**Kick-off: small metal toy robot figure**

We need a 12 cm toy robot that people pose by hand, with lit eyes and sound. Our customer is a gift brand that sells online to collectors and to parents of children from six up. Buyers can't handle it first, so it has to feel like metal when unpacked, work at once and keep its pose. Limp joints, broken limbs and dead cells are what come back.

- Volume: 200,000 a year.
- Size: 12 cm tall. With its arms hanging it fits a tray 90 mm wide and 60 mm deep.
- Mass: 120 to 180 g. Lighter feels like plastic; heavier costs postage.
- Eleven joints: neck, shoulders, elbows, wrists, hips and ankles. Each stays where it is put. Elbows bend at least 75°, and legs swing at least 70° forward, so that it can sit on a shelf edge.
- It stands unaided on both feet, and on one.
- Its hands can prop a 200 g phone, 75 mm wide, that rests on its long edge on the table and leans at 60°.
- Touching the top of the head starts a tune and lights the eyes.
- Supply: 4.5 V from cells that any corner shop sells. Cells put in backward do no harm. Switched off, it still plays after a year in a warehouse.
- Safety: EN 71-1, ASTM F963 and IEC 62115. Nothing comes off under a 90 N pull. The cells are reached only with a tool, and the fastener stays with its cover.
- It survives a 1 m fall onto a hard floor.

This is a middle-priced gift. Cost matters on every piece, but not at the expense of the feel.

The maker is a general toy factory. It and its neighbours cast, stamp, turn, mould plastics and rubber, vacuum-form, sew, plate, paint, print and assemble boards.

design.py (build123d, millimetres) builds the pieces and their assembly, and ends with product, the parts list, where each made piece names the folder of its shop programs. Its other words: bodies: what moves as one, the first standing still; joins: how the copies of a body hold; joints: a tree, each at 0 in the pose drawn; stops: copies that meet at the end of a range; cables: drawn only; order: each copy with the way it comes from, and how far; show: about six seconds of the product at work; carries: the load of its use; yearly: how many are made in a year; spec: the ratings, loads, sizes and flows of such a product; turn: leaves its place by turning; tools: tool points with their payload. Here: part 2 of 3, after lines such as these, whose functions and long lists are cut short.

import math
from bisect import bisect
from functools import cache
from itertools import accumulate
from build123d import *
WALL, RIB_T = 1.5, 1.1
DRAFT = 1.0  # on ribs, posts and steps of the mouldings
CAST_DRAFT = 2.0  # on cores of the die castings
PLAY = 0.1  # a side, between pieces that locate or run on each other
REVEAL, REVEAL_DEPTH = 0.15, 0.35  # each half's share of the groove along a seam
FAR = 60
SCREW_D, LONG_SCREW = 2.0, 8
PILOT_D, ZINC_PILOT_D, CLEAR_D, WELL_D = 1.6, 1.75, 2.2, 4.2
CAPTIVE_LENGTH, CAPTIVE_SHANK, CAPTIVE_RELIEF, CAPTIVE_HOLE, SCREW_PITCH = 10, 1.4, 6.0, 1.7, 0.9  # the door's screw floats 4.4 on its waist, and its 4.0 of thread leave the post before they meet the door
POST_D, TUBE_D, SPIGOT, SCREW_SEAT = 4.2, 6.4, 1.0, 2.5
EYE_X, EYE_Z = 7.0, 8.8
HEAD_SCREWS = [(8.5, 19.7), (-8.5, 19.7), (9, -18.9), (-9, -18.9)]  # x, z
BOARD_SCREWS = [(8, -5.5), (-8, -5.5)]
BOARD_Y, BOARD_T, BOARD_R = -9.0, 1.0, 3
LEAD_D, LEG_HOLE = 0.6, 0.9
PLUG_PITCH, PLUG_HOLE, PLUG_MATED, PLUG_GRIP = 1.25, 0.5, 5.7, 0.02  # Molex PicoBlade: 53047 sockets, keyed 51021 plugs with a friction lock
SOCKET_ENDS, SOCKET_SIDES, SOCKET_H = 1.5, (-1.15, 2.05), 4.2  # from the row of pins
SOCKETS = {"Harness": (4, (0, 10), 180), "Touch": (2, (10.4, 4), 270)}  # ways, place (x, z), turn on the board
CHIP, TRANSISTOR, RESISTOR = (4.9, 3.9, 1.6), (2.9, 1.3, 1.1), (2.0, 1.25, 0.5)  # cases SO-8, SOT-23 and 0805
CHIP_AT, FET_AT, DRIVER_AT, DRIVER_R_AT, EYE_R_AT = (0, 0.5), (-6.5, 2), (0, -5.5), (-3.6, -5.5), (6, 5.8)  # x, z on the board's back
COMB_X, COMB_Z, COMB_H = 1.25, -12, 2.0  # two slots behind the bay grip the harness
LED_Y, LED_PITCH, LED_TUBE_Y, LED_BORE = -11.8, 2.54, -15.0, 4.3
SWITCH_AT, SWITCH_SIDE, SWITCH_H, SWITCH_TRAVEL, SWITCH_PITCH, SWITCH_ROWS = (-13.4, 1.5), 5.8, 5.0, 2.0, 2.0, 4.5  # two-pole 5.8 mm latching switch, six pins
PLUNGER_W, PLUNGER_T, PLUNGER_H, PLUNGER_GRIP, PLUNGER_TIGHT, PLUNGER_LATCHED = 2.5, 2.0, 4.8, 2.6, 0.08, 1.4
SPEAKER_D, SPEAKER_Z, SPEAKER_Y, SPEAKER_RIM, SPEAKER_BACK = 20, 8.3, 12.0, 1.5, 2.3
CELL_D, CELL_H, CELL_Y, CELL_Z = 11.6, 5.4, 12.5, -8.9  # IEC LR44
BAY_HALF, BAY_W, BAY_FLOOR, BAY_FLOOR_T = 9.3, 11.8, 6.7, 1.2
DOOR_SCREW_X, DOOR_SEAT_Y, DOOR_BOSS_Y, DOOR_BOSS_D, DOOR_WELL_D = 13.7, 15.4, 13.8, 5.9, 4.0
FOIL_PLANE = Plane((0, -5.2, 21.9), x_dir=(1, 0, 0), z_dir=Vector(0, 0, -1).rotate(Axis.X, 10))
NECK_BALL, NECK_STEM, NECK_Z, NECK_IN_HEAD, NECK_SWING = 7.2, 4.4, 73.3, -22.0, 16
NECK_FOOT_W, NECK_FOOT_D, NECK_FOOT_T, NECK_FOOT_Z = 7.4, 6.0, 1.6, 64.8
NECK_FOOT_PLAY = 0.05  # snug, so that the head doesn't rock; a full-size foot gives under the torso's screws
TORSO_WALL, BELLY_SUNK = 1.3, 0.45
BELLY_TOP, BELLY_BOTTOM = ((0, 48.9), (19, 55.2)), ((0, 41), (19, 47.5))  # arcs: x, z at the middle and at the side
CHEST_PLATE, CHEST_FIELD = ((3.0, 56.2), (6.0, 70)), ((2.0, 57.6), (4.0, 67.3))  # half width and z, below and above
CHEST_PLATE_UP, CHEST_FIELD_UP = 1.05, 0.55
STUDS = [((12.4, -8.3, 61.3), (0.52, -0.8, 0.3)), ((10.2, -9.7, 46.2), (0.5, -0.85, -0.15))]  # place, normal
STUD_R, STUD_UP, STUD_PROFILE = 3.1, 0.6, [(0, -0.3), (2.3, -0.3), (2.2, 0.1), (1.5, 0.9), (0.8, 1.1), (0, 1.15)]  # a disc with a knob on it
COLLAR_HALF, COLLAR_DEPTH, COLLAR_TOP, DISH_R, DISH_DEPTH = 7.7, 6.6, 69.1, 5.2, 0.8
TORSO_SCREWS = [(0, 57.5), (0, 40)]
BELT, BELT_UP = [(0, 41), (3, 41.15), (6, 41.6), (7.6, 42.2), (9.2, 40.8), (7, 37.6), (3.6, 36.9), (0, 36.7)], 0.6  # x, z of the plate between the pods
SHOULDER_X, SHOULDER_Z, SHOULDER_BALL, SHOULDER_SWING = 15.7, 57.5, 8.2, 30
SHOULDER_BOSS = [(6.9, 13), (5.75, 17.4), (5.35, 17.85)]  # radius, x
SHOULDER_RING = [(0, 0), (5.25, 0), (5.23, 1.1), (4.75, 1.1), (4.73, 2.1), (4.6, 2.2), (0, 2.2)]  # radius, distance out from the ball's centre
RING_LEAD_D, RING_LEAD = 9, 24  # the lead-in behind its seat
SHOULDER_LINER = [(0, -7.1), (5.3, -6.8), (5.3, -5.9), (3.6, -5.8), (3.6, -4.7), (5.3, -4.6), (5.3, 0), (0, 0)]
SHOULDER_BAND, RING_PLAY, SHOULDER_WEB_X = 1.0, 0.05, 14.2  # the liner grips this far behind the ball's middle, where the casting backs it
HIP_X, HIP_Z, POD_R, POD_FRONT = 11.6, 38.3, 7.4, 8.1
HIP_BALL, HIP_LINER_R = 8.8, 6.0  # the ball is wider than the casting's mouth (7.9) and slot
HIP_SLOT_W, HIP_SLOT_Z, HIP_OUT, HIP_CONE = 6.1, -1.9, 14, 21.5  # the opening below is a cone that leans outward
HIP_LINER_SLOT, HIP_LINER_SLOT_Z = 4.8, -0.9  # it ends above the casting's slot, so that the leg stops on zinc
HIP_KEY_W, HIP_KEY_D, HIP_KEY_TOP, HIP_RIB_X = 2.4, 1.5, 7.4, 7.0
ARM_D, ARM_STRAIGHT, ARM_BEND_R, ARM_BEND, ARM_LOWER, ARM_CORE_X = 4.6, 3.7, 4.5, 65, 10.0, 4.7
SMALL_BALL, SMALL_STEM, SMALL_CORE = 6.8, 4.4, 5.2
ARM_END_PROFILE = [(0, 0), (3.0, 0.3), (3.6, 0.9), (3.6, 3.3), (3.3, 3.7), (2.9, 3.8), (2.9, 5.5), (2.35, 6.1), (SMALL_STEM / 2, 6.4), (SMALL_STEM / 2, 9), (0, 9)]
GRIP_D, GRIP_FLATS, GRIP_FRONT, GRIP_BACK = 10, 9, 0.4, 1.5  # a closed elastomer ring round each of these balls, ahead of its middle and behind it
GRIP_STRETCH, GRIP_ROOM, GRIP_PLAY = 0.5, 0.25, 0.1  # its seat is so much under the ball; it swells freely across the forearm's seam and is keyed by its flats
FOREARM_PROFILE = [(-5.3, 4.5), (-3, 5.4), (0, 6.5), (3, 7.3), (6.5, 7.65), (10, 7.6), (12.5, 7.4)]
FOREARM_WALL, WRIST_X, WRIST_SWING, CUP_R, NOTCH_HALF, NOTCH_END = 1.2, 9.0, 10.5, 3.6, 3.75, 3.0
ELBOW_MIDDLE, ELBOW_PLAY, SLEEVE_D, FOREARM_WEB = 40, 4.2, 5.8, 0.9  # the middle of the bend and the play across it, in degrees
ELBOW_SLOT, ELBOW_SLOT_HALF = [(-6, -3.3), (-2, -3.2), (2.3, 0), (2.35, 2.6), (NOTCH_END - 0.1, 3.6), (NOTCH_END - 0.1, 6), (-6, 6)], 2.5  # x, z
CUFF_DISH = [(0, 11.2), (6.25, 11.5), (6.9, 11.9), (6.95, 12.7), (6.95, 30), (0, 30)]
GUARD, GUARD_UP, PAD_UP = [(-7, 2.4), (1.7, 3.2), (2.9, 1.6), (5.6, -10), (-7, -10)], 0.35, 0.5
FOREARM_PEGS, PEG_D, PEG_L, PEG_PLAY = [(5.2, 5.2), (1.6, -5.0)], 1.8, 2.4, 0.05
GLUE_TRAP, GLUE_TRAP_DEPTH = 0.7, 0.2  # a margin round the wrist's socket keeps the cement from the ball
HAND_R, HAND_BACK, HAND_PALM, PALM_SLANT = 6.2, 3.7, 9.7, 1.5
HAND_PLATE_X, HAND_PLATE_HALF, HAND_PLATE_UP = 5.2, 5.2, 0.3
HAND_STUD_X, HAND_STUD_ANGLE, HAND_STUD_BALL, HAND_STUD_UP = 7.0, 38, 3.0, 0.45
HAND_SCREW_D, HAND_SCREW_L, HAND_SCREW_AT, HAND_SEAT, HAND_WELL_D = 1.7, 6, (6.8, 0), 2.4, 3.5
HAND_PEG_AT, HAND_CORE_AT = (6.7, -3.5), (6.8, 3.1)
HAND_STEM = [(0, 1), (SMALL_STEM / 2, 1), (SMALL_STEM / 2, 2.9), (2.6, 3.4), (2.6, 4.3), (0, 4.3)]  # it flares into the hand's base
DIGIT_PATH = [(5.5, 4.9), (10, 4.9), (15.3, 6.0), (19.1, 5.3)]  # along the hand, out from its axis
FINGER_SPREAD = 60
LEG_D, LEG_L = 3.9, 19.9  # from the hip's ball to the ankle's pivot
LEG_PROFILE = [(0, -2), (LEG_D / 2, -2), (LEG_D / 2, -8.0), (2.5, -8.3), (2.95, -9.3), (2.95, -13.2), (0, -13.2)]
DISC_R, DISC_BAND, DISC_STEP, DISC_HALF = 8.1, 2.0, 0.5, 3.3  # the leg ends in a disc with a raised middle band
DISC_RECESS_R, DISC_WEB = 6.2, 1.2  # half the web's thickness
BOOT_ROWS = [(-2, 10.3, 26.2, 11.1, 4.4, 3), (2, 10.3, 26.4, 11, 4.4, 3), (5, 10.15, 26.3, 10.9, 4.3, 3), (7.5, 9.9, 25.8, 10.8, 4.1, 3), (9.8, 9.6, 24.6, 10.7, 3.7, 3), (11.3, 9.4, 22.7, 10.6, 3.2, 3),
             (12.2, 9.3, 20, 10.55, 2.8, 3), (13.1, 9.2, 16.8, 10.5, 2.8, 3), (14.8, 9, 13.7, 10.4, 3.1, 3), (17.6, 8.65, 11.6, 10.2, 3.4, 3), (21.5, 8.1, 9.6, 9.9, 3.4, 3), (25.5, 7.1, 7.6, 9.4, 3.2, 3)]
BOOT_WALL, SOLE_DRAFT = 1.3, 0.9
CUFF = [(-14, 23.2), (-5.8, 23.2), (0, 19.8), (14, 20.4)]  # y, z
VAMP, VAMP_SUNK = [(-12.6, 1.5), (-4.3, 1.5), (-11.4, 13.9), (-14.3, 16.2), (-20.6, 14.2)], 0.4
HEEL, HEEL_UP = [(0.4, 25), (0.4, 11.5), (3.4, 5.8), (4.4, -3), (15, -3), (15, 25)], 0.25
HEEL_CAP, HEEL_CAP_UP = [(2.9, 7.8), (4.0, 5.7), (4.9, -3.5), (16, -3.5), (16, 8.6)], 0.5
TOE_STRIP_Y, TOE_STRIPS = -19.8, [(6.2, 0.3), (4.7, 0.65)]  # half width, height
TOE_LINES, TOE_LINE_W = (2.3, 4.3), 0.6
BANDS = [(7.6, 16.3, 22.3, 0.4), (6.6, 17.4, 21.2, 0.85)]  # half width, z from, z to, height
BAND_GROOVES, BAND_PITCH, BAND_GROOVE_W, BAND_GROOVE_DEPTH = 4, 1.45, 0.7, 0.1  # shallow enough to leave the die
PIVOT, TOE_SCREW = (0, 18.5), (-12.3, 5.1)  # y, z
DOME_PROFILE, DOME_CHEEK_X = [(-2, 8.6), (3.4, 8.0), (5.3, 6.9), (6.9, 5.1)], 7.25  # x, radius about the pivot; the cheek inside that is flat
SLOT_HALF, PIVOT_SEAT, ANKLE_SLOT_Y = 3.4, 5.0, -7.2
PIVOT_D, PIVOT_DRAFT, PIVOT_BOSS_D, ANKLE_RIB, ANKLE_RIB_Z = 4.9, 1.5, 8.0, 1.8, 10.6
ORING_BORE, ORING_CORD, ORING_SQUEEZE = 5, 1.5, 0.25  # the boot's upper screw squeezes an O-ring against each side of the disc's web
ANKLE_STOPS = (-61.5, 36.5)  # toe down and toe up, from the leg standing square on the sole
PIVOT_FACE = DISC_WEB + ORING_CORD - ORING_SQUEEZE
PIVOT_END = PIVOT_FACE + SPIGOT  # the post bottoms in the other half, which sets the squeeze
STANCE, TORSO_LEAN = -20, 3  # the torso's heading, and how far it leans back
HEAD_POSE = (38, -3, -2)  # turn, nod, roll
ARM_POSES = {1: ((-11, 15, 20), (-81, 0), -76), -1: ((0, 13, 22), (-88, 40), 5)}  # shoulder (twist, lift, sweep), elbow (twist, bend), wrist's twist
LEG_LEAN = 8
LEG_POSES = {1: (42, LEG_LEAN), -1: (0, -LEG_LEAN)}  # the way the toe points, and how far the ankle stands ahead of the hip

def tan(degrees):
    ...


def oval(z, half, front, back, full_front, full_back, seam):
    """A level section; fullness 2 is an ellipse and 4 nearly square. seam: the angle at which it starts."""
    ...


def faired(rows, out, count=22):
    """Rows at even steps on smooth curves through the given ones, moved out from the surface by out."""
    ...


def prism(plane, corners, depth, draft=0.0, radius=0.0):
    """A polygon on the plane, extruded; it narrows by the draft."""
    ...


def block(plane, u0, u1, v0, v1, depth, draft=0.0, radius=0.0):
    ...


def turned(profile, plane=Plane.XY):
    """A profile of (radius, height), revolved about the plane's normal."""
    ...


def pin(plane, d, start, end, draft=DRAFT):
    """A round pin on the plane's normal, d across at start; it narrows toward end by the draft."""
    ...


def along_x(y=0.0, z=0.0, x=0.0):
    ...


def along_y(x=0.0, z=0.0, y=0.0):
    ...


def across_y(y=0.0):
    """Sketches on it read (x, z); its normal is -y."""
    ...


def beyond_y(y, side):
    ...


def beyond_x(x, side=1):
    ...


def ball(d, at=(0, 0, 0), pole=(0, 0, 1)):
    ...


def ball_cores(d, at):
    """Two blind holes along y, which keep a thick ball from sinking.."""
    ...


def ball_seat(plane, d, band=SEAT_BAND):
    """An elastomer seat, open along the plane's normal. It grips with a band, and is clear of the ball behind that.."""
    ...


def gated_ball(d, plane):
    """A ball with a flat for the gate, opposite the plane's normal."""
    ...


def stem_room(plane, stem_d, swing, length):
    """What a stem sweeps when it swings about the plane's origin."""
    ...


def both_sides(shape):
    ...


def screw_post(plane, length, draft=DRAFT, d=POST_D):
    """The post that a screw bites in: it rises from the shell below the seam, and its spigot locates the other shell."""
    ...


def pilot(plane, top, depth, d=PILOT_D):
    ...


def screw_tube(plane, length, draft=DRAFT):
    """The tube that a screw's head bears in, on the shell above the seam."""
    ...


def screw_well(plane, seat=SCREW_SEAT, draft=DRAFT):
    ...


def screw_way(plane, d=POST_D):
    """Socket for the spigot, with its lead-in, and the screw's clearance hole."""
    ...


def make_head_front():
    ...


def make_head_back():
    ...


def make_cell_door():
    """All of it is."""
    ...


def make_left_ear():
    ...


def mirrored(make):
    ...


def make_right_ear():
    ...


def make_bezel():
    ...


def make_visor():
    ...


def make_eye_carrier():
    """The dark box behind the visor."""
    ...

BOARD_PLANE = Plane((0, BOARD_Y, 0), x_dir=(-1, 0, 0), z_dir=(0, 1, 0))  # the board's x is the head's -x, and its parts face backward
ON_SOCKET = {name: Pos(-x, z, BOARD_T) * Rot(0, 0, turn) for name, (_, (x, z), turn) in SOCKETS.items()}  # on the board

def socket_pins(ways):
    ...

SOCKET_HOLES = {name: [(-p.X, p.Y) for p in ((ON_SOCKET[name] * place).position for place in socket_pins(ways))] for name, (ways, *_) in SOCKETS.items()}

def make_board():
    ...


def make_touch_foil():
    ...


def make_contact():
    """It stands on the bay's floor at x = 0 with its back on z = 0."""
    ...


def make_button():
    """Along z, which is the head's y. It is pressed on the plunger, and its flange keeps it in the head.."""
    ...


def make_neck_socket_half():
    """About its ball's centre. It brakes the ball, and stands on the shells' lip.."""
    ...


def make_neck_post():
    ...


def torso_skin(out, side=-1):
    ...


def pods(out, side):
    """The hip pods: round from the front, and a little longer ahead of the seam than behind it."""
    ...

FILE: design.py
def rings(out):
    """The conical bosses round the shoulders."""
    (_, start), *_, (_, end) = SHOULDER_BOSS
    return both_sides(turned([(0, start), *((r + out, x + out / 10) for r, x in SHOULDER_BOSS), (0, end + 0.35 + out / 10)], along_x(0, SHOULDER_Z)))


def collar(out):
    with BuildPart() as part:
        for z, grow in ((66, 0.6), (COLLAR_TOP - 0.4, 0), (COLLAR_TOP, -0.5)):
            with BuildSketch(Plane.XY.offset(z)):
                Ellipse(COLLAR_HALF + grow + out, COLLAR_DEPTH + grow + out)
        loft(ruled=True)
    return part.part


def belly_band(side):
    """The sunk band between chest and pelvis, as a prism that widens away from the seam."""
    (_, top), (wide, top_side) = BELLY_TOP
    (_, bottom), (_, bottom_side) = BELLY_BOTTOM
    with BuildPart() as part:
        for y, grow in ((-side, 0), (side * 17, 18 * tan(DRAFT))):
            with BuildSketch(across_y(y)):
                with BuildLine():
                    a = ThreePointArc((-wide, top_side + grow), (0, top + grow), (wide, top_side + grow))
                    b = ThreePointArc((-wide, bottom_side - grow), (0, bottom - grow), (wide, bottom_side - grow))
                    Line(a @ 0, b @ 0)
                    Line(a @ 1, b @ 1)
                make_face()
        loft(ruled=True)
    return part.part


def trapezium(sizes, draft):
    (low_half, low), (high_half, high) = sizes
    return prism(across_y(-4), [(-low_half, low), (low_half, low), (high_half, high), (-high_half, high)], 13, draft, 0.7)


def stud(plane):
    """The disc's skirt runs back along the die's pull."""
    with BuildPart() as part:
        for back, grow in ((0, 0), (5, 0.8)):
            with BuildSketch(Plane(plane.origin + (0, back, 0), plane.x_dir, plane.z_dir)):
                Circle(STUD_R + grow)
        loft()
        add(turned(STUD_PROFILE, plane))
    return part.part


def hip_slot(width, z):
    """The slot that a leg swings forward in, about its ball's centre; it narrows away from the seam."""
    with BuildPart() as part:
        with BuildSketch(across_y()):
            with Locations((0, z - 15)):
                SlotCenterToCenter(30, width + 12 * tan(DRAFT), rotation=90)
        extrude(amount=30, taper=DRAFT)
    return part.part


def hip_mouth(side, lean=HIP_OUT):
    """The cone that the left leg swings in, about its ball's centre."""
    return stem_room(Plane((0, 0, 0), x_dir=(0, -side, 0), z_dir=Vector(0, 0, -1).rotate(Axis.Y, -lean)), LEG_D, HIP_CONE, 25)


def hip_openings(side):
    openings = both_sides(hip_mouth(side).moved(Pos(HIP_X, 0, HIP_Z)))
    return openings + (both_sides(hip_slot(HIP_SLOT_W, HIP_SLOT_Z).moved(Pos(HIP_X, 0, HIP_Z))) if side < 0 else [])


def shoulder_seats():
    """The bore for liner and ring; its rim lies over the ring's flange."""
    r, (neck, step) = SHOULDER_LINER[1][0], (v + RING_PLAY for v in SHOULDER_RING[3])
    return both_sides(turned([(0, -7.8), (r, -7.8), *SHOULDER_LINER[2:6], (r, step), (neck, step + 0.02), (neck, 25), (0, 25)], along_x(0, SHOULDER_Z, SHOULDER_X)))


def neck_dish():
    floor, r = COLLAR_TOP - DISH_DEPTH, NECK_STEM / 2 + NECK_FOOT_PLAY
    return turned([(0, NECK_FOOT_Z + 1), (r, NECK_FOOT_Z + 1), (r, floor - 0.3), (DISH_R - 0.3, floor), (DISH_R, floor + 0.3), (DISH_R, COLLAR_TOP + 25), (0, COLLAR_TOP + 25)])


def torso_half(side):
    inside = torso_skin(-TORSO_WALL / 2 - 0.1, side)
    with BuildPart() as half:
        add(torso_skin(0, side))
        add(belly_band(side) - torso_skin(-BELLY_SUNK, side), mode=Mode.SUBTRACT)
        add([*pods(0, side), *rings(0), collar(0)])
        if side < 0:
            add(torso_skin(CHEST_PLATE_UP) & trapezium(CHEST_PLATE, DRAFT) & prism(Plane.YZ.offset(-20), [(0, 50), (0, COLLAR_TOP - 0.3), (-20, COLLAR_TOP - 1.2), (-20, 50)], 40))
            add(trapezium(CHEST_FIELD, -DRAFT) - torso_skin(CHEST_FIELD_UP), mode=Mode.SUBTRACT)
            add(torso_skin(BELT_UP) & prism(across_y(-4), [*BELT, *((-x, z) for x, z in BELT[-2:0:-1])], 13, DRAFT))
            for at, way in STUDS:
                add(both_sides(stud(Plane(at, z_dir=way).offset(STUD_UP))))
        # The collar's top leans for draft; a groove runs along the seam
        add(prism(Plane.YZ.offset(-FAR), [(side * y, COLLAR_TOP - y * tan(DRAFT) - 0.01 + up) for y, up in ((-20, 0), (20, 0), (20, 5), (-20, 5))], 2 * FAR), mode=Mode.SUBTRACT)
        add(beyond_y(0, side), mode=Mode.INTERSECT)
        add(beyond_y(side * REVEAL, -side).cut(torso_skin(-BELLY_SUNK - 0.25, side), *pods(-REVEAL_DEPTH, side), *rings(-REVEAL_DEPTH), collar(-REVEAL_DEPTH)), mode=Mode.SUBTRACT)
        add(torso_skin(-TORSO_WALL, side), mode=Mode.SUBTRACT)
        # Ribs for the liners and the neck post's foot
        rib_x, key_z = SHOULDER_X + SHOULDER_LINER[3][1], HIP_Z + HIP_LINER_R + 0.1
        ribs = [block(across_y(), -4.8, 4.8, NECK_FOOT_Z - 1.2, 70, -side * 16, -CAST_DRAFT)]
        for x0, x1, z0, z1 in ((rib_x, rib_x + RIB_T, SHOULDER_Z - 5.8, 70), (SHOULDER_WEB_X, 19, SHOULDER_Z - 6.6, 70), (HIP_RIB_X, HIP_RIB_X + RIB_T, 28, key_z + 0.5), (HIP_RIB_X - 0.1, 18, key_z, key_z + RIB_T)):
            ribs += both_sides(block(across_y(), x0, x1, z0, z1, -side * 16, -CAST_DRAFT))
        for rib in ribs:
            add(rib & inside)
        add(both_sides(ball(2 * HIP_LINER_R, (HIP_X, 0, HIP_Z), (0, 1, 0))), mode=Mode.SUBTRACT)
        add(both_sides(hip_key(PLAY).moved(Pos(HIP_X, 0, HIP_Z) * Rot(0, -HIP_OUT if side > 0 else 0, 0))), mode=Mode.SUBTRACT)
        add([*shoulder_seats(), neck_dish()], mode=Mode.SUBTRACT)
        snug = NECK_FOOT_PLAY
        add(block(across_y(), -NECK_FOOT_W / 2 - snug, NECK_FOOT_W / 2 + snug, NECK_FOOT_Z - snug, NECK_FOOT_Z + NECK_FOOT_T + snug, -side * (NECK_FOOT_D / 2 + snug), DRAFT / 2), mode=Mode.SUBTRACT)
        for opening in hip_openings(side):
            add(opening, mode=Mode.SUBTRACT)
        # Two screws from behind
        for x, z in TORSO_SCREWS:
            screw = along_y(x, z)
            add((screw_post if side < 0 else screw_tube)(screw, 16, CAST_DRAFT) & inside)
            add([pilot(screw, SPIGOT, 7.3, ZINC_PILOT_D)] if side < 0 else [screw_well(screw, draft=CAST_DRAFT), screw_way(screw)], mode=Mode.SUBTRACT)
    return half.part


def make_torso_front():
    return torso_half(-1)


def make_torso_back():
    return torso_half(1)


def shoulder_mouth():
    return stem_room(along_x(), ARM_D, SHOULDER_SWING, 4)


def make_shoulder_liner_half():
    """About its ball's centre, open to +x. It brakes the ball, and presses it into the ring.."""
    with BuildPart() as half:
        add(turned(SHOULDER_LINER, along_x()))
        add(ball_seat(along_x(), SHOULDER_BALL, SHOULDER_BAND), mode=Mode.SUBTRACT)
        add(beyond_y(0, 1), mode=Mode.INTERSECT)
    return half.part


def make_shoulder_ring():
    """The hard, closed ring that keeps the ball in and stops the arm. Its throat (7.5) passes over the link's collar, but not over the ball."""
    with BuildPart() as ring:
        add(turned(SHOULDER_RING, along_x()))
        add([ball(SHOULDER_BALL + 2 * RING_PLAY, pole=(1, 0, 0)), shoulder_mouth(), pin(along_x(), RING_LEAD_D, 0, 1.5, RING_LEAD)], mode=Mode.SUBTRACT)
    return ring.part


def hip_key(play=0.0):
    return block(Plane.XY.offset(HIP_LINER_R - 1), -HIP_KEY_W / 2 - play, HIP_KEY_W / 2 + play, -HIP_KEY_D - play, HIP_KEY_D + play, HIP_KEY_TOP - HIP_LINER_R + 1 + 4 * play)


def hip_liner(side, lean):
    """Half of a hip's liner, about its ball's centre. Its key is."""
    with BuildPart() as half:
        add([ball(2 * HIP_LINER_R), hip_key()])
        add([*ball_seat(Plane((0, 0, 0), x_dir=(0, -side, 0), z_dir=Vector(0, 0, -1).rotate(Axis.Y, -lean)), HIP_BALL), hip_mouth(side, lean)], mode=Mode.SUBTRACT)
        add(beyond_y(0, side), mode=Mode.INTERSECT)
    return half.part


@cache
def make_hip_liner_half():
    """In front of the left leg."""
    with BuildPart() as half:
        add(hip_liner(-1, HIP_OUT))
        add(hip_slot(HIP_LINER_SLOT, HIP_LINER_SLOT_Z), mode=Mode.SUBTRACT)
    return half.part


def make_hip_liner_mate():
    return mirrored(make_hip_liner_half)


def make_hip_liner_back():
    """Behind either leg, without a slot; its key leans it outward."""
    return hip_liner(1, 0)


# ---------------------------------------------------------------- Arms

ARM_KNEE = Pos(ARM_STRAIGHT, 0, -ARM_BEND_R) * Rot(0, ARM_BEND, 0) * Pos(0, 0, ARM_BEND_R)  # where the link's bend ends, x along its lower leg
ELBOW = ARM_KNEE * Pos(ARM_LOWER, 0, 0)


def make_upper_arm():
    with BuildPart() as arm:
        with BuildSketch(Plane.YZ.offset(ARM_STRAIGHT)):
            Circle(ARM_D / 2)
        revolve(axis=Axis((ARM_STRAIGHT, 0, -ARM_BEND_R), (0, 1, 0)), revolution_arc=ARM_BEND + 8)
        add(pin(along_x(), ARM_D, 1, ARM_STRAIGHT, 0))
        add(gated_ball(SHOULDER_BALL, along_x()))
        add(turned(ARM_END_PROFILE, along_x()).moved(ARM_KNEE))
        add(ball(SMALL_BALL, pole=(1, 0, 0)).moved(ELBOW))
        add([*ball_cores(SHOULDER_BALL, (-1, 0, 0)), *(core.moved(ELBOW) for core in ball_cores(SMALL_CORE, (0.5, 0, 0)))], mode=Mode.SUBTRACT)
        # Two pins core the sleeve inside the forearm's end
        add([core.moved(ARM_KNEE) for core in ball_cores(4, (ARM_CORE_X, 0, 0))], mode=Mode.SUBTRACT)
    return arm.part


def forearm_skin(out):
    with BuildPart() as part:
        with BuildSketch():
            with BuildLine():
                side = Spline([(x, -r - out) for x, r in FOREARM_PROFILE])
                Polyline(side @ 1, ((side @ 1).X + 0.3, 0), ((side @ 0).X - 0.3, 0), side @ 0)
            make_face()
        revolve(axis=Axis.X)
    return part.part


def forearm_notch():
    with BuildPart() as part:
        with BuildSketch(Plane.YZ.offset(NOTCH_END + 1)):
            with Locations((0, 15)):
                SlotCenterToCenter(30, 2 * NOTCH_HALF, rotation=90)
        extrude(amount=-30)
        add(beyond_x(0).moved(Pos(NOTCH_END, 0, 0) * Rot(0, 0, DRAFT)), mode=Mode.SUBTRACT)
    return part.part


# The friction rings in the forearm: each plane's normal points out along the stem, and its x lies in the seam
GRIP_PLANES = [Plane((0, 0, 0), x_dir=Vector(0, 0, 1).rotate(Axis.Y, ELBOW_MIDDLE), z_dir=Vector(-1, 0, 0).rotate(Axis.Y, ELBOW_MIDDLE)), Plane((WRIST_X, 0, 0), x_dir=(0, 0, 1), z_dir=(1, 0, 0))]


def grip_pocket(plane):
    """The room for a friction ring in the half on +y. Its draft takes up the play, so that the joint has next to no backlash.."""
    flat, seam = GRIP_FLATS / 2 + GRIP_PLAY, Plane(plane.origin + (0, -1, 0), x_dir=plane.x_dir, z_dir=(0, 1, 0))
    ends = sorted(seam.y_dir.dot(plane.z_dir) * h for h in (GRIP_FRONT + GRIP_PLAY / 2, -GRIP_BACK - GRIP_PLAY / 2))
    return block(seam, -flat, flat, *ends, 8, DRAFT / 2) & pin(plane, GRIP_D + 2 * GRIP_ROOM, -3, 3, 0)


def forearm_room():
    """The hollow between the webs behind elbow and wrist."""
    web, boss = GRIP_BACK + GRIP_PLAY + FOREARM_WEB, PEG_D / 2 + FOREARM_WEB
    x0, x1, slope = web / math.cos(math.radians(ELBOW_MIDDLE)), WRIST_X - web, tan(ELBOW_MIDDLE)
    (_, high), (peg_x, low) = FOREARM_PEGS
    top, step = high - boss, low + boss
    corners = [(x0 + step * slope, step), (peg_x + boss, step), (peg_x + boss, -8), (x1, -8), (x1, top), (NOTCH_END + FOREARM_WEB, top), (NOTCH_END + FOREARM_WEB, (NOTCH_END + FOREARM_WEB - x0) / slope)]
    return forearm_skin(-FOREARM_WALL) & prism(across_y(-1), corners, -10, DRAFT)


@cache
def forearm_half():
    """The half on +y, about the elbow's centre; the notch is on +z."""
    inside = forearm_skin(-FOREARM_WALL / 2)
    with BuildPart() as half:
        add(forearm_skin(0))
        add(forearm_skin(GUARD_UP) & prism(across_y(-1), GUARD, -10, DRAFT))
        add(forearm_skin(PAD_UP) & block(across_y(-1), 5.3, 11.8, 4, 10, -4.2, DRAFT))
        add(turned([(0, 5), (1.3, 5), (1.2, 7.0), (0.7, 7.35), (0, 7.45)], along_y(0, 0.6)))
        add(beyond_y(0, 1), mode=Mode.INTERSECT)
        add([forearm_notch(), turned(CUFF_DISH, along_x())], mode=Mode.SUBTRACT)
        # The elbow's cheeks, and a trough that stops the link on its thick sleeve
        add(block(across_y(), FOREARM_PROFILE[0][0] + 0.3, CUP_R, -NOTCH_HALF - 0.4, -0.4, -NOTCH_HALF - 0.2) & inside)
        add(stem_room(along_x().reverse(), SLEEVE_D, ELBOW_PLAY, 8) & beyond_x(-CUP_R + 0.2, -1), mode=Mode.SUBTRACT)
        add(pin(along_y(), 2 * CUP_R - 0.15, 0, NOTCH_HALF + 0.6, -DRAFT))
        add(forearm_room(), mode=Mode.SUBTRACT)
        # Hard sockets keep both balls in, and pockets take the friction rings
        add(prism(across_y(-1), ELBOW_SLOT, -1 - ELBOW_SLOT_HALF), mode=Mode.SUBTRACT)
        for plane in GRIP_PLANES:
            add([ball(SMALL_BALL + 2 * PLAY, plane.origin, (0, 1, 0)), grip_pocket(plane)], mode=Mode.SUBTRACT)
        add(stem_room(along_x(x=WRIST_X), SMALL_STEM, WRIST_SWING, 4), mode=Mode.SUBTRACT)
        add(pin(along_y(WRIST_X), SMALL_BALL + 2 * (PLAY + GLUE_TRAP), -1, GLUE_TRAP_DEPTH, 0) & beyond_x(WRIST_X), mode=Mode.SUBTRACT)
    return half.part


def make_friction_ring():
    """About its ball's centre, at its free size. Stretched over the ball, it grips by its own tension and puts no load on the forearm's seam.."""
    seat = (SMALL_BALL - GRIP_STRETCH) / 2
    with BuildPart() as ring:
        with BuildSketch(Plane.XY.offset(GRIP_FRONT)):
            Circle(GRIP_D / 2)
            Rectangle(GRIP_FLATS, 2 * GRIP_D, mode=Mode.INTERSECT)
        extrude(amount=-GRIP_FRONT - GRIP_BACK)
        add([ball(2 * seat), turned([(0, -0.1), (seat - 0.1, -0.1), (seat + 0.5, 0.7), (0, 0.7)])], mode=Mode.SUBTRACT)
    return ring.part


def peg(x, z, way):
    r = PEG_D / 2
    return turned([(0, -0.5 * way), (r, -0.5 * way), (r, (PEG_L - 0.3) * way), (r - 0.25, PEG_L * way), (0, PEG_L * way)], along_y(x, z))


def peg_hole(x, z, way):
    r = PEG_D / 2 + PEG_PLAY
    return turned([(0, 0), (r + 0.25, 0), (r, 0.3 * way), (r, (PEG_L + 0.4) * way), (0, (PEG_L + 0.4) * way)], along_y(x, z))


def make_forearm_peg_half():
    with BuildPart() as half:
        add(forearm_half())
        add([peg(x, z, -1) for x, z in FOREARM_PEGS])
    return half.part


def make_forearm_hole_half():
    with BuildPart() as half:
        add(mirror(forearm_half(), Plane.XZ, mode=Mode.PRIVATE))
        add([peg_hole(x, z, -1) for x, z in FOREARM_PEGS], mode=Mode.SUBTRACT)
    return half.part


def digit(angle):
    """A finger or thumb with its knuckles, at that angle round the hand from +y."""
    root, base, knuckle, tip = (Vector(x, r, 0) for x, r in DIGIT_PATH)
    near, far = Plane(base, (0, 0, 1), knuckle - base), Plane(knuckle, (0, 0, 1), tip - knuckle)
    a, b = (knuckle - base).length, (tip - knuckle).length
    with BuildPart() as part:
        add(turned([(0, -0.2), (1.4, 0), (1.7, 0.5), (1.7, 4.7), (1.3, 5.3), (0, 5.4)], along_x(root.Y, 0, root.X)))
        add(turned([(0, 0), (1.2, 0), (1.2, 1.5), (1.45, 1.7), (1.45, a - 1.2), (1.2, a - 1.0), (1.2, a), (0, a)], near))
        add(turned([(0, -0.75), (1.3, -0.7), (1.55, -0.4), (1.55, 1.2), (1.25, 1.4), (1.25, 1.7), (1.4, 1.85), (1.35, b - 0.6), (1.1, b - 0.4), (0, b - 0.4)], far))
        add(ball(2.4, tip, tip - knuckle))
        add(block(far.offset(-0.55), -1.0, 1.0, -2.0, 0, 1.6))
        add(block(near.offset(2.0), -0.85, 0.85, -1.75, 0, a - 3.5))
    return part.part.rotate(Axis.X, angle)


PALM = Pos(HAND_PALM, 0, 0) * Rot(0, 0, -PALM_SLANT)

def hand_base(side):
    """Half of the hand's round base, about the wrist's centre."""
    with BuildPart() as part:
        add(turned([(0, HAND_BACK - 0.3), (HAND_R - 0.5, HAND_BACK), (HAND_R, HAND_BACK + 0.5), (HAND_R, HAND_PALM + 2), (0, HAND_PALM + 2)], along_x()))
        add(beyond_x(0).moved(PALM), mode=Mode.SUBTRACT)
        add(beyond_y(0, side), mode=Mode.INTERSECT)
    return part.part


def make_finger_half():
    screw, top, (root, end) = along_y(*HAND_SCREW_AT), HAND_R + HAND_PLATE_UP, HAND_STEM[-2]
    with BuildPart() as half:
        add(hand_base(1))
        # The back of the hand: a raised plate with a stud on each side of the screw
        add((pin(along_x(), 2 * top, 0, HAND_PALM + 2, 0) & block(across_y(2), HAND_PLATE_X, HAND_PALM + 2, -HAND_PLATE_HALF, HAND_PLATE_HALF, -6, DRAFT)) - beyond_x(-0.2).moved(PALM))
        add([ball(HAND_STUD_BALL, (HAND_STUD_X, top + HAND_STUD_UP - HAND_STUD_BALL / 2, 0), (0, 1, 0)).rotate(Axis.X, way * HAND_STUD_ANGLE) for way in (1, -1)])
        add([digit(angle) for angle in (-FINGER_SPREAD, 0, FINGER_SPREAD)])
        add([pin(screw, HAND_WELL_D, HAND_SEAT, 10, -DRAFT), pin(screw, HAND_SCREW_D + 0.2, -1, 3, 0)], mode=Mode.SUBTRACT)
        add([pin(along_x(), 2 * (root + PEG_PLAY), 0, end + PEG_PLAY, 0), pin(along_y(*HAND_CORE_AT), 2.2, 0, 3), peg_hole(*HAND_PEG_AT, 1)], mode=Mode.SUBTRACT)
    return half.part


def make_thumb_half():
    with BuildPart() as half:
        add([hand_base(-1), digit(180)])
        # The wrist's ball, a peg and the screw's pilot
        add([gated_ball(SMALL_BALL, along_x()), turned(HAND_STEM, along_x()), peg(*HAND_PEG_AT, 1)])
        add([pilot(along_y(*HAND_SCREW_AT), 0, HAND_SCREW_L - HAND_SEAT + 0.6, 0.8 * HAND_SCREW_D), pin(along_y(*HAND_CORE_AT), 2.2, 0, -3)], mode=Mode.SUBTRACT)
        add(ball_cores(SMALL_CORE, (-0.5, 0, 0)), mode=Mode.SUBTRACT)
    return half.part


# ---------------------------------------------------------------- Legs and boots

def make_leg():
    """It hangs from the hip's centre. Its disc turns on the boot's post, and its collar stops at both ends of the boot's slot."""
    bore, rim = PIVOT_D / 2 + 0.02, DISC_R - DISC_STEP
    side = [(DISC_R, 0), (DISC_R - 0.05, DISC_BAND), (rim, DISC_BAND + 0.1), (rim - 0.05, DISC_HALF - 0.2), (rim - 0.25, DISC_HALF), (DISC_RECESS_R, DISC_HALF),
            (DISC_RECESS_R - 0.05, DISC_WEB + 0.4), (DISC_RECESS_R - 0.45, DISC_WEB), (bore + 0.2, DISC_WEB), (bore, DISC_WEB - 0.2)]
    with BuildPart() as leg:
        add(turned(LEG_PROFILE))
        add(gated_ball(HIP_BALL, Plane.XY.reverse()))
        add(turned([*side, *((r, -x) for r, x in side[:0:-1])], along_x(0, -LEG_L)))
        add([core.rotate(Axis.Z, 90) for core in ball_cores(HIP_BALL, (0, 0, 0.9))], mode=Mode.SUBTRACT)
        # The recess runs up into the collar's root, under the boot's dome
        add(both_sides(pin(along_x(0, DISC_RECESS_R - LEG_L), 2.2, DISC_WEB - 0.4, DISC_HALF + 1, -DRAFT)), mode=Mode.SUBTRACT)
    return leg.part


@cache
def boot_skin(out):
    return Solid.make_loft([oval(*row, 180) for row in faired(BOOT_ROWS, out)])


def dome(out):
    with BuildPart() as part:
        with BuildSketch(Plane((0, *PIVOT), x_dir=(1, 0, 0), z_dir=(0, 1, 0))):
            with BuildLine():
                side = Spline([(x + out * max(x - 2, 0) / 5.2, r + out * min((r - 2) / 5.5, 1)) for x, r in DOME_PROFILE])
                Polyline(side @ 1, (DOME_CHEEK_X + out, 0), ((side @ 0).X, 0), side @ 0)
            make_face()
        revolve(axis=Axis((0, *PIVOT), (1, 0, 0)))
    return part.part


def over_sole(lift, draft):
    return prism(across_y(FAR), [(-3, lift - 3 * tan(draft)), (20, lift + 20 * tan(draft)), (20, 40), (-3, 40)], 2 * FAR)


def over_cuff(drop, draft):
    return prism(Plane.YZ.offset(-1), [*((y, z - drop) for y, z in CUFF), (14, 30), (-14, 30)], 13, -draft)


def boot_room(wall):
    """The inside of the boot."""
    return ((boot_skin(-wall) & over_sole(wall, CAST_DRAFT)) - over_cuff(wall, CAST_DRAFT)) + dome(-wall)


def ankle_slot():
    return block(Plane.YZ.offset(-2), ANKLE_SLOT_Y, 40, CUFF[2][1] - 0.1, 55, SLOT_HALF + 2, CAST_DRAFT) + pin(along_x(*PIVOT), 2 * DISC_R + 0.6, -2, SLOT_HALF, CAST_DRAFT)


@cache
def boot_half():
    """What all four halves share, drawn on +x."""
    side = Plane.YZ.offset(-1)
    with BuildPart() as half:
        add(boot_skin(0))
        add(prism(side, VAMP, 13, -DRAFT) - boot_skin(-VAMP_SUNK), mode=Mode.SUBTRACT)
        add(boot_skin(HEEL_UP) & prism(side, HEEL, 13, DRAFT))
        add(boot_skin(HEEL_CAP_UP) & prism(side, HEEL_CAP, 13, DRAFT))
        for half_width, up in TOE_STRIPS:
            add(boot_skin(up) & block(side, -32, TOE_STRIP_Y - up, -1.5 + up, 16, half_width + 1, DRAFT))
        for z in TOE_LINES:
            add(block(side, -32, -20, z, z + TOE_LINE_W, 6.5, -DRAFT) - boot_skin(TOE_STRIPS[0][1] + 0.1), mode=Mode.SUBTRACT)
        for half_width, low, high, up in BANDS:
            add(boot_skin(up) & block(side, -20, -5 - up, low, high, half_width + 1, DRAFT))
        grooves = [block(Plane.YZ.offset((k + 0.5) * BAND_PITCH), -20, -5, low + 0.5, high - 0.5, BAND_GROOVE_W) for k in range(BAND_GROOVES)]
        add(Compound(grooves) - boot_skin(up - BAND_GROOVE_DEPTH), mode=Mode.SUBTRACT)
        add(over_cuff(0, CAST_DRAFT), mode=Mode.SUBTRACT)
        add(dome(0))
        add(over_sole(0, SOLE_DRAFT), mode=Mode.INTERSECT)
        add(beyond_x(0), mode=Mode.INTERSECT)
        add(beyond_x(REVEAL, -1) - boot_skin(-VAMP_SUNK - 0.2), mode=Mode.SUBTRACT)
        add(boot_room(BOOT_WALL), mode=Mode.SUBTRACT)
        add(ankle_slot(), mode=Mode.SUBTRACT)
        # A rib guides the disc's rim, and a boss bears on the O-ring
        inside = boot_room(BOOT_WALL / 2 + 0.1)
        add(block(Plane.YZ.offset(SLOT_HALF), -ANKLE_RIB / 2, ANKLE_RIB / 2, ANKLE_RIB_Z, 28, 8, -CAST_DRAFT) & inside)
        add(pin(along_x(*PIVOT), PIVOT_BOSS_D, PIVOT_FACE, 12, -CAST_DRAFT) & inside)
    return half.part


PIVOT_TIP_R = PIVOT_D / 2 - (PIVOT_FACE + PIVOT_END) * tan(PIVOT_DRAFT)


def sole_tie(half):
    """The rib that ties the toe's post or tube to the sole.."""
    return block(Plane.YZ.offset(REVEAL), TOE_SCREW[0] - half, TOE_SCREW[0] + half, BOOT_WALL - 0.3, TOE_SCREW[1], 12, -CAST_DRAFT)


@cache
def make_left_boot_outer():
    """The half with the posts."""
    inside, toe, pivot = boot_skin(-BOOT_WALL / 2 - 0.1), along_x(*TOE_SCREW).reverse(), along_x(*PIVOT).reverse()
    with BuildPart() as half:
        add(boot_half())
        add((screw_post(toe, 12, CAST_DRAFT) + sole_tie(0.8)) & inside)
        add(turned([(0, -PIVOT_FACE), (PIVOT_D / 2, -PIVOT_FACE), (PIVOT_TIP_R, PIVOT_END - 0.3), (PIVOT_TIP_R - 0.3, PIVOT_END), (0, PIVOT_END)], pivot))
        add([pilot(toe, SPIGOT, 7.3, ZINC_PILOT_D), pilot(pivot, PIVOT_END, 7.3, ZINC_PILOT_D)], mode=Mode.SUBTRACT)
    return half.part


@cache
def make_right_boot_inner():
    """The half with the two screw wells."""
    inside, toe, pivot, r = boot_skin(-BOOT_WALL / 2 - 0.1), along_x(*TOE_SCREW), along_x(*PIVOT), PIVOT_TIP_R + PLAY
    with BuildPart() as half:
        add(boot_half())
        add((screw_tube(toe, 12, CAST_DRAFT) + sole_tie(2.2)) & inside)
        add(turned([(0, 0), (r + 0.2, 0), (r + 0.2, PIVOT_FACE), (r + 0.02, PIVOT_FACE + 0.2), (r, PIVOT_END), (0, PIVOT_END)], pivot), mode=Mode.SUBTRACT)
        add([screw_well(toe, draft=CAST_DRAFT), screw_way(toe)], mode=Mode.SUBTRACT)
        add([screw_well(pivot, PIVOT_SEAT, CAST_DRAFT), pin(pivot, CLEAR_D, 0, PIVOT_SEAT + 1, 0)], mode=Mode.SUBTRACT)
    return half.part


def make_right_boot_outer():
    return mirrored(make_left_boot_outer)


def make_left_boot_inner():
    return mirrored(make_right_boot_inner)


# ---------------------------------------------------------------- Bought parts

def make_screw(d, length):
    """Pan head thread-forming screw with a cross recess."""
    with BuildPart() as screw:
        add(turned([(0, -length), (0.1 * d, -length), (d / 2, 0.8 * d - length), (d / 2, 0), (0.95 * d, 0), (0.95 * d, 0.48 * d), (0.85 * d, 0.7 * d), (0.65 * d, 0.83 * d), (0, 0.83 * d)]))
        with BuildSketch(Plane.XY.offset(0.83 * d)):
            Rectangle(1.05 * d, 0.26 * d)
            Rectangle(0.26 * d, 1.05 * d)
        extrude(amount=-0.45 * d, mode=Mode.SUBTRACT)
    return screw.part


def make_captive_screw():
    with BuildPart() as screw:
        add(make_screw(SCREW_D, CAPTIVE_LENGTH))
        add(turned([(CAPTIVE_SHANK / 2, 0), (SCREW_D, 0), (SCREW_D, -CAPTIVE_RELIEF), (CAPTIVE_SHANK / 2, -CAPTIVE_RELIEF)]), mode=Mode.SUBTRACT)
    return screw.part


def make_oring():
    with BuildPart() as ring:
        Torus((ORING_BORE + ORING_CORD) / 2, ORING_CORD / 2)
    return ring.part


def make_led():
    with BuildPart() as led:
        add(turned([(0, 0), (1.9, 0), (1.9, 1), (1.5, 1), (1.5, 3.66), (0, 3.66)]))
        with Locations((0, 0, 3.66)):
            Sphere(1.5, arc_size1=0, align=(Align.CENTER, Align.CENTER, Align.MIN))
        with Locations((LED_PITCH / 2, 0, -2), (-LED_PITCH / 2, 0, -2)):
            Box(0.5, 0.5, 4)
    return led.part


def make_cell():
    """IEC LR44; the minus cap is on top."""
    with BuildPart() as cell:
        add(turned([(0, 0), (CELL_D / 2 - 0.3, 0), (CELL_D / 2, 0.3), (CELL_D / 2, CELL_H - 1), (CELL_D / 2 - 0.5, CELL_H - 0.5), (4.5, CELL_H - 0.5), (4.3, CELL_H), (0, CELL_H)]))
    return cell.part


SPEAKER_TAGS = [(3, -6.6), (-3, -6.6)]


def make_speaker():
    """The rim stands on z = 0, and the magnet lies below it."""
    r = SPEAKER_D / 2
    with BuildPart() as speaker:
        add(turned([(0, -SPEAKER_BACK), (4.8, -SPEAKER_BACK), (5, -0.8), (r - 1.5, 0), (r, 0), (r, SPEAKER_RIM), (r - 1, SPEAKER_RIM), (r - 1.2, 1.0), (4, 0.3), (2, 0.8), (0, 0.9)]))
        with Locations(*[(y, x, -0.6) for x, y in SPEAKER_TAGS]):
            Box(2, 2, 1.2)
    return speaker.part


def plug_nose(ways, grow, length):
    """What enters the socket, from the socket's floor up. A rib on one side keys it."""
    half, (near, far), floor = (ways - 1) * PLUG_PITCH / 2 + SOCKET_ENDS - 0.55 + grow, SOCKET_SIDES, Plane.XY.offset(1.6)
    return block(floor, -half, half, near + 0.45 - grow, far - 1.05 + grow, length) + block(floor, -0.4 - grow, 0.4 + grow, 0, far - 0.45 + grow, length)


def make_socket(ways):
    half = (ways - 1) * PLUG_PITCH / 2 + SOCKET_ENDS
    with BuildPart() as socket:
        add(block(Plane.XY, -half, half, *SOCKET_SIDES, SOCKET_H))
        add(plug_nose(ways, 0, SOCKET_H), mode=Mode.SUBTRACT)
        with Locations(*socket_pins(ways)):
            Box(0.3, 0.3, BOARD_T + 0.8, align=(Align.CENTER, Align.CENTER, Align.MAX))  # clipped after soldering
    return socket.part


def make_plug(ways):
    half = (ways - 1) * PLUG_PITCH / 2 + SOCKET_ENDS
    with BuildPart() as plug:
        add(plug_nose(ways, PLUG_GRIP / 2, SOCKET_H - 1))
        add(block(Plane.XY.offset(PLUG_MATED), -half, half, SOCKET_SIDES[0], SOCKET_SIDES[1] - 0.4, -1.1))
    return plug.part


def on_face(x, z):
    """A place on the board's back, from the head's x and z."""
    return Pos(-x, z, BOARD_T)


def surface_part(size, legs=()):
    """A part soldered flat on the board; legs: their middles."""
    with BuildPart() as part:
        Box(*size, align=(Align.CENTER, Align.CENTER, Align.MIN))
        if legs:
            with Locations(*[(x, y, 0) for x, y in legs]):
                Box(0.4, 1.2, 0.2, align=(Align.CENTER, Align.CENTER, Align.MIN))
    return part.part


def make_chip():
    return surface_part(CHIP, [((k - 1.5) * 1.27, row * 2.4) for k in range(4) for row in (1, -1)])


def make_transistor():
    return surface_part(TRANSISTOR, [(0.95, -0.6), (-0.95, -0.6), (0, 0.6)])


def make_resistor():
    return surface_part(RESISTOR)


def make_switch_body():
    with BuildPart() as body:
        Box(SWITCH_SIDE, SWITCH_SIDE, SWITCH_H, align=(Align.CENTER, Align.CENTER, Align.MIN))
        with Locations((0, 0, SWITCH_H)):
            Box(PLUNGER_W + PLAY, PLUNGER_T + PLAY, 2 * (2 + SWITCH_TRAVEL), mode=Mode.SUBTRACT)
        with Locations((0, 0, -0.9)), GridLocations(SWITCH_PITCH, SWITCH_ROWS, 3, 2):
            Box(0.6, 0.3, 1.8)
    return body.part


def make_switch_plunger():
    with BuildPart() as plunger:
        with Locations((0, 0, SWITCH_H - 2)):
            Box(PLUNGER_W, PLUNGER_T, PLUNGER_H + 2, align=(Align.CENTER, Align.CENTER, Align.MIN))
    return plunger.part


# ---------------------------------------------------------------- The pose

def swing(twist, lift, sweep):
    return Rot(0, -lift, 0) * Rot(0, 0, sweep) * Rot(twist, 0, 0)


ON_HIPS = Pos(0, 0, PIVOT[1] + LEG_L * math.cos(math.radians(LEG_LEAN))) * Rot(0, 0, STANCE)
ON_TORSO = ON_HIPS * Rot(-TORSO_LEAN, 0, 0) * Pos(0, 0, -HIP_Z)
ON_HEAD = ON_TORSO * Pos(0, 0, NECK_Z) * Rot(0, 0, HEAD_POSE[0]) * Rot(HEAD_POSE[1], HEAD_POSE[2], 0) * Pos(0, 0, -NECK_IN_HEAD)
SHOULDER, ON_ARM, ON_FOREARM, ON_HAND, HIP, ON_LEG, ON_BOOT = ({} for _ in range(7))
for s, (shoulder, (elbow_twist, elbow_bend), wrist_twist) in ARM_POSES.items():
    SHOULDER[s] = ON_TORSO * Rot(0, 0, 90 - 90 * s) * Pos(SHOULDER_X, 0, SHOULDER_Z)
    ON_ARM[s] = SHOULDER[s] * swing(*shoulder)
    ON_FOREARM[s] = ON_ARM[s] * ELBOW * Rot(elbow_twist, -elbow_bend, 0)
    ON_HAND[s] = ON_FOREARM[s] * Pos(WRIST_X, 0, 0) * Rot(wrist_twist, 0, 0)
for s, (toe_way, lean) in LEG_POSES.items():
    HIP[s] = ON_TORSO * Pos(s * HIP_X, 0, HIP_Z)
    ON_LEG[s] = ON_HIPS * Pos(s * HIP_X, 0, 0) * Rot(0, 0, toe_way) * Rot(-lean, 0, 0)
    ON_BOOT[s] = ON_LEG[s] * Pos(0, 0, -LEG_L) * Rot(lean, 0, 0) * Pos(0, -PIVOT[0], -PIVOT[1])


# ---------------------------------------------------------------- Places inside the links

SIDES = {1: "left", -1: "right"}
ON_NECK = ON_HEAD * Pos(0, 0, NECK_IN_HEAD)
ON_SWITCH = ON_HEAD * along_y(*SWITCH_AT, BOARD_Y + BOARD_T).location
ON_BOARD = ON_HEAD * BOARD_PLANE.location
ON_CONTACT = {s: ON_HEAD * Plane((s * BAY_HALF, BAY_FLOOR, CELL_Z), x_dir=(0, 1, 0), z_dir=(-s, 0, 0)).location for s in SIDES}

if __name__ == "__main__":
    long_screw, hand_screw, friction_ring, oring = make_screw(SCREW_D, LONG_SCREW), make_screw(HAND_SCREW_D, HAND_SCREW_L), make_friction_ring(), make_oring()
    shoulder_liner, shoulder_ring, hip_back, neck_socket = make_shoulder_liner_half(), make_shoulder_ring(), make_hip_liner_back(), make_neck_socket_half()
    upper_arm, peg_half, hole_half, finger_half, thumb_half = make_upper_arm(), make_forearm_peg_half(), make_forearm_hole_half(), make_finger_half(), make_thumb_half()
    leg, contact, cell, led, eye_resistor = make_leg(), make_contact(), make_cell(), make_led(), make_resistor()
    assembly = Compound(children=[
        ON_TORSO * make_torso_front(),  # Torso front-1
        ON_TORSO * make_torso_back(),  # Torso back-1
        *[ON_TORSO * along_y(x, z, SCREW_SEAT).location * long_screw for x, z in TORSO_SCREWS],  # Torso screw
        *[SHOULDER[s] * Rot(90 + 90 * s * half, 0, 0) * shoulder_liner for half in (1, -1) for s in SIDES],  # Shoulder liner half
        *[SHOULDER[s] * shoulder_ring for s in SIDES],  # Shoulder ring
        HIP[1] * make_hip_liner_half(),  # Hip liner half-1
        HIP[-1] * make_hip_liner_mate(),  # Hip liner mate-1
        *[HIP[s] * Rot(0, -s * HIP_OUT, 0) * hip_back for s in SIDES],  # Hip liner back
        ON_TORSO * make_neck_post(),  # Neck post-1
        ON_HEAD * make_head_front(),  # Head front-1
        ON_HEAD * make_head_back(),  # Head back-1
        *[ON_HEAD * along_y(x, z, SCREW_SEAT).location * long_screw for x, z in HEAD_SCREWS],  # Head screw
        *[ON_NECK * Rot(0, 0, turn) * neck_socket for turn in (180, 0)],  # Neck socket half
        ON_HEAD * make_left_ear(),  # Left ear-1
        ON_HEAD * make_right_ear(),  # Right ear-1
        ON_HEAD * make_bezel(),  # Bezel-1
        ON_HEAD * make_visor(),  # Visor-1
        ON_HEAD * make_eye_carrier(),  # Eye carrier-1
        ON_BOARD * make_board(),  # Board-1
        ON_BOARD * ON_SOCKET["Harness"] * make_socket(SOCKETS["Harness"][0]),  # Harness socket-1
        ON_BOARD * ON_SOCKET["Harness"] * make_plug(SOCKETS["Harness"][0]),  # Harness plug-1
        ON_BOARD * ON_SOCKET["Touch"] * make_socket(SOCKETS["Touch"][0]),  # Touch socket-1
        ON_BOARD * ON_SOCKET["Touch"] * make_plug(SOCKETS["Touch"][0]),  # Touch plug-1
        ON_BOARD * on_face(*CHIP_AT) * make_chip(),  # Sound chip-1
        ON_BOARD * on_face(*FET_AT) * make_transistor(),  # Supply FET-1
        ON_BOARD * on_face(*DRIVER_AT) * make_transistor(),  # Speaker transistor-1
        ON_BOARD * on_face(*DRIVER_R_AT) * make_resistor(),  # Speaker resistor-1
        *[ON_BOARD * on_face(s * EYE_R_AT[0], EYE_R_AT[1]) * eye_resistor for s in SIDES],  # Eye resistor
        *[ON_HEAD * along_y(x, z, BOARD_Y + BOARD_T).location * long_screw for x, z in BOARD_SCREWS],  # Board screw
        *[ON_HEAD * Plane((s * EYE_X, LED_Y, EYE_Z), x_dir=(1, 0, 0), z_dir=(0, -1, 0)).location * led for s in SIDES],  # Eye LED
        ON_SWITCH * make_switch_body(),  # Switch body-1
        ON_SWITCH * make_switch_plunger(),  # Switch plunger-1
        ON_HEAD * along_y(*SWITCH_AT).location * make_button(),  # Button-1
        ON_HEAD * FOIL_PLANE.location * make_touch_foil(),  # Touch foil-1
        ON_HEAD * along_y(0, SPEAKER_Z, SPEAKER_Y).location * make_speaker(),  # Speaker-1
        *[ON_CONTACT[s] * contact for s in SIDES],  # Contact
        *[ON_HEAD * along_x(CELL_Y, CELL_Z, (k - 1.5) * CELL_H).location * cell for k in range(3)],  # Cell
        ON_HEAD * make_cell_door(),  # Cell door-1
        ON_HEAD * along_y(DOOR_SCREW_X, CELL_Z, DOOR_SEAT_Y).location * make_captive_screw(),  # Door screw-1
        *[ON_ARM[s] * upper_arm for s in SIDES],  # Upper arm
        *[ON_FOREARM[s] * peg_half for s in SIDES],  # Forearm peg half
        *[ON_FOREARM[s] * hole_half for s in SIDES],  # Forearm hole half
        *[ON_FOREARM[s] * plane.location * friction_ring for s in SIDES for plane in GRIP_PLANES],  # Friction ring
        *[ON_HAND[s] * finger_half for s in SIDES],  # Finger half
        *[ON_HAND[s] * thumb_half for s in SIDES],  # Thumb half
        *[ON_HAND[s] * along_y(*HAND_SCREW_AT, HAND_SEAT).location * hand_screw for s in SIDES],  # Hand screw
        *[ON_LEG[s] * leg for s in SIDES],  # Leg
        *[ON_BOOT[s] * along_x(*PIVOT, s * half * (DISC_WEB + PIVOT_FACE) / 2).location * oring for s in SIDES for half in (1, -1)],  # Ankle O-ring
        ON_BOOT[1] * make_left_boot_outer(),  # Left boot outer-1
        ON_BOOT[1] * make_left_boot_inner(),  # Left boot inner-1
        ON_BOOT[-1] * make_right_boot_outer(),  # Right boot outer-1
        ON_BOOT[-1] * make_right_boot_inner(),  # Right boot inner-1
        *[ON_BOOT[s] * Plane((-s * seat, y, z), x_dir=(0, 1, 0), z_dir=(-s, 0, 0)).location * long_screw for s in SIDES for (y, z), seat in ((PIVOT, PIVOT_SEAT), (TOE_SCREW, SCREW_SEAT))],  # Boot screw
    ])


# ---------------------------------------------------------------- The product

def at(place, x=0.0, y=0.0, z=0.0):
    return [round(v, 3) for v in (place * Pos(x, y, z)).position]


def way(place, x=0.0, y=0.0, z=0.0):
    return [round(v, 5) for v in (place * Pos(x, y, z)).position - place.position]


def made(name, material, finish, **more):
    return {name: {"folder": name.lower().replace(" ", "_"), "material": material, "finish": finish, **more}}


def ball_joint(name, on, moves, centre, axis, holds_by, tilt, lean, turn, **more):
    return {"name": name, "type": "ball", "on": on, "moves": moves, "at": at(centre), "axis": axis, "range": {"tilt": tilt, "lean": lean, "turn": turn}, "holds_by": holds_by, **more}


def put(copies, place, direction, travel):
    return {"put": copies, "from": way(place, *direction), "travel": travel}


def lead(finish, *points):
    """A 30 AWG lead inside the head, through places and directions."""
    return {"d": LEAD_D, "finish": finish, "through": [["head", at(ON_HEAD, *place), way(ON_HEAD, *Vector(direction).normalized())] for place, direction in points]}


def from_plug(name, way_number):
    x, z = SOCKET_HOLES[name][way_number - 1]
    return (x, BOARD_Y + BOARD_T + PLUG_MATED, z), BACKWARD


def harness(way_number, layer):
    """From the plug in an S, which lets the back shell be laid aside, and up through the comb."""
    (x, _, _), _ = start = from_plug("Harness", way_number)
    slot = (math.copysign(COMB_X, x), BAY_FLOOR - BAY_FLOOR_T - (layer - 0.4) * LEAD_D * 1.1)
    return [start, ((x, 6.5, 7), DOWN), ((x, 2, 3.5), FORWARD), ((x, -3.5, -1), DOWN), ((x, -3.5, -11.5), DOWN), ((x, 0.5, -15.2), BACKWARD), ((*slot, COMB_Z - 1), UP), ((*slot, COMB_Z + 0.6), UP)]


BLUE, WHITE, BLACK = "#1c1ce0", "#f6f6f2 plastic", "#121214 plastic"
FORWARD, BACKWARD, UP, DOWN, FULL_TURN = (0, -1, 0), (0, 1, 0), (0, 0, 1), (0, 0, -1), [-180, 180]
COPY = {1: 1, -1: 2}  # the left limb has the first copy of each piece
BOARD_PARTS = ["Sound chip-1", "Supply FET-1", "Speaker transistor-1", "Speaker resistor-1", "Eye resistor-1", "Eye resistor-2"]

# Ranges count from the pose, in which the limbs already stand off the middle of their sockets.
# Each holds with the ball's other two angles at rest: the openings are cones and slots, and an elbow's notch turns with its twist
NECK_RANGE = [-13, 17], [-17, 13], FULL_TURN  # tip, nod, turn
SHOULDER_RANGE = {1: ([-25, 9], [-7, 49], FULL_TURN), -1: ([-25, 8], [-6, 50], FULL_TURN)}  # lift (down until the forearm lies on the torso), sweep, turn
ELBOW_RANGE = {1: ([-4, 85], [-4, 4], FULL_TURN), -1: ([-44, 45], [-4, 4], FULL_TURN)}  # bend along the notch, play across it, twist
WRIST_RANGE = [-10, 10], [-10, 10], FULL_TURN
HIP_RANGE = {1: ([-30, 14], FULL_TURN, [-23, 76]), -1: ([-5, 33], FULL_TURN, [-6, 92])}  # spread, twist, stride
ANKLE_RANGE = {s: [stop + lean for stop in ANKLE_STOPS] for s, (_, lean) in LEG_POSES.items()}
# How a shoulder's ring is threaded round the link's bend: the centre and axis of its turn, on the link, and the angle
RING_TURNS = {1: ((-0.5, 0, -14), (0.15, 1, 0.53), 35), -1: ((0, 0, -11.9), (0.17, 1, 0.54), 43)}
# What the hand moves aside first
ARM_CLEAR = {1: {}, -1: {"right elbow.turn": 88}}
BOOT_CLEAR = {1: {"right hip.tilt": 30}, -1: {"left hip.tilt": -28}}

bodies = {
    "torso": [],
    "head": ["Head front-1", "Head back-1", *(f"Head screw-{k + 1}" for k in range(len(HEAD_SCREWS))), "Neck socket half-1", "Neck socket half-2", "Left ear-1", "Right ear-1",
             "Bezel-1", "Visor-1", "Eye carrier-1", "Board-1", "Board screw-1", "Board screw-2", "Eye LED-1", "Eye LED-2", "Switch body-1", "Touch foil-1", "Speaker-1",
             "Contact-1", "Contact-2", "Cell-1", "Cell-2", "Cell-3", "Cell door-1", "Door screw-1", *(f"{name} {part}-1" for name in SOCKETS for part in ("socket", "plug")), *BOARD_PARTS],
    "button": ["Switch plunger-1", "Button-1"],
}
# Every joint is set by hand and held by friction. The screws of head and torso draw elastomer seats shut on neck, shoulders and hips,
# a stretched ring grips the ball of each elbow and wrist, and each boot's screw squeezes two O-rings against the leg's disc.
# Hard parts keep head and limbs on and stop them: the neck's lip, the shoulder's ring, the hip's pod, the forearm's sockets and the boot's post and slot.
# Slip torques in N mm, least to most over the mouldings' scatter, and what each has to hold: neck 38 to 175 (7), shoulder 40 to 165 (20),
# elbow 30 to 85 (12), wrist 30 to 85 (8), hip 55 to 150 (17), ankle 45 to 130 (40).
# Against its stop an acetal stem yields at 540 N mm (neck, elbow), 620 (shoulder) or 380 (leg); a pull of 90 N puts 8 MPa into the thinnest.
joints = [
    ball_joint("neck", "torso", "head", ON_NECK, way(ON_TORSO, z=1), ["Neck socket half-1", "Neck post-1"], *NECK_RANGE),
    # The plunger's spring and latch are inside the bought switch
    {"name": "button", "type": "slide", "on": "head", "moves": "button", "at": at(ON_SWITCH), "axis": way(ON_HEAD, *FORWARD), "range": [0, SWITCH_TRAVEL], "holds_by": ["Switch body-1", "Switch plunger-1"]},
]
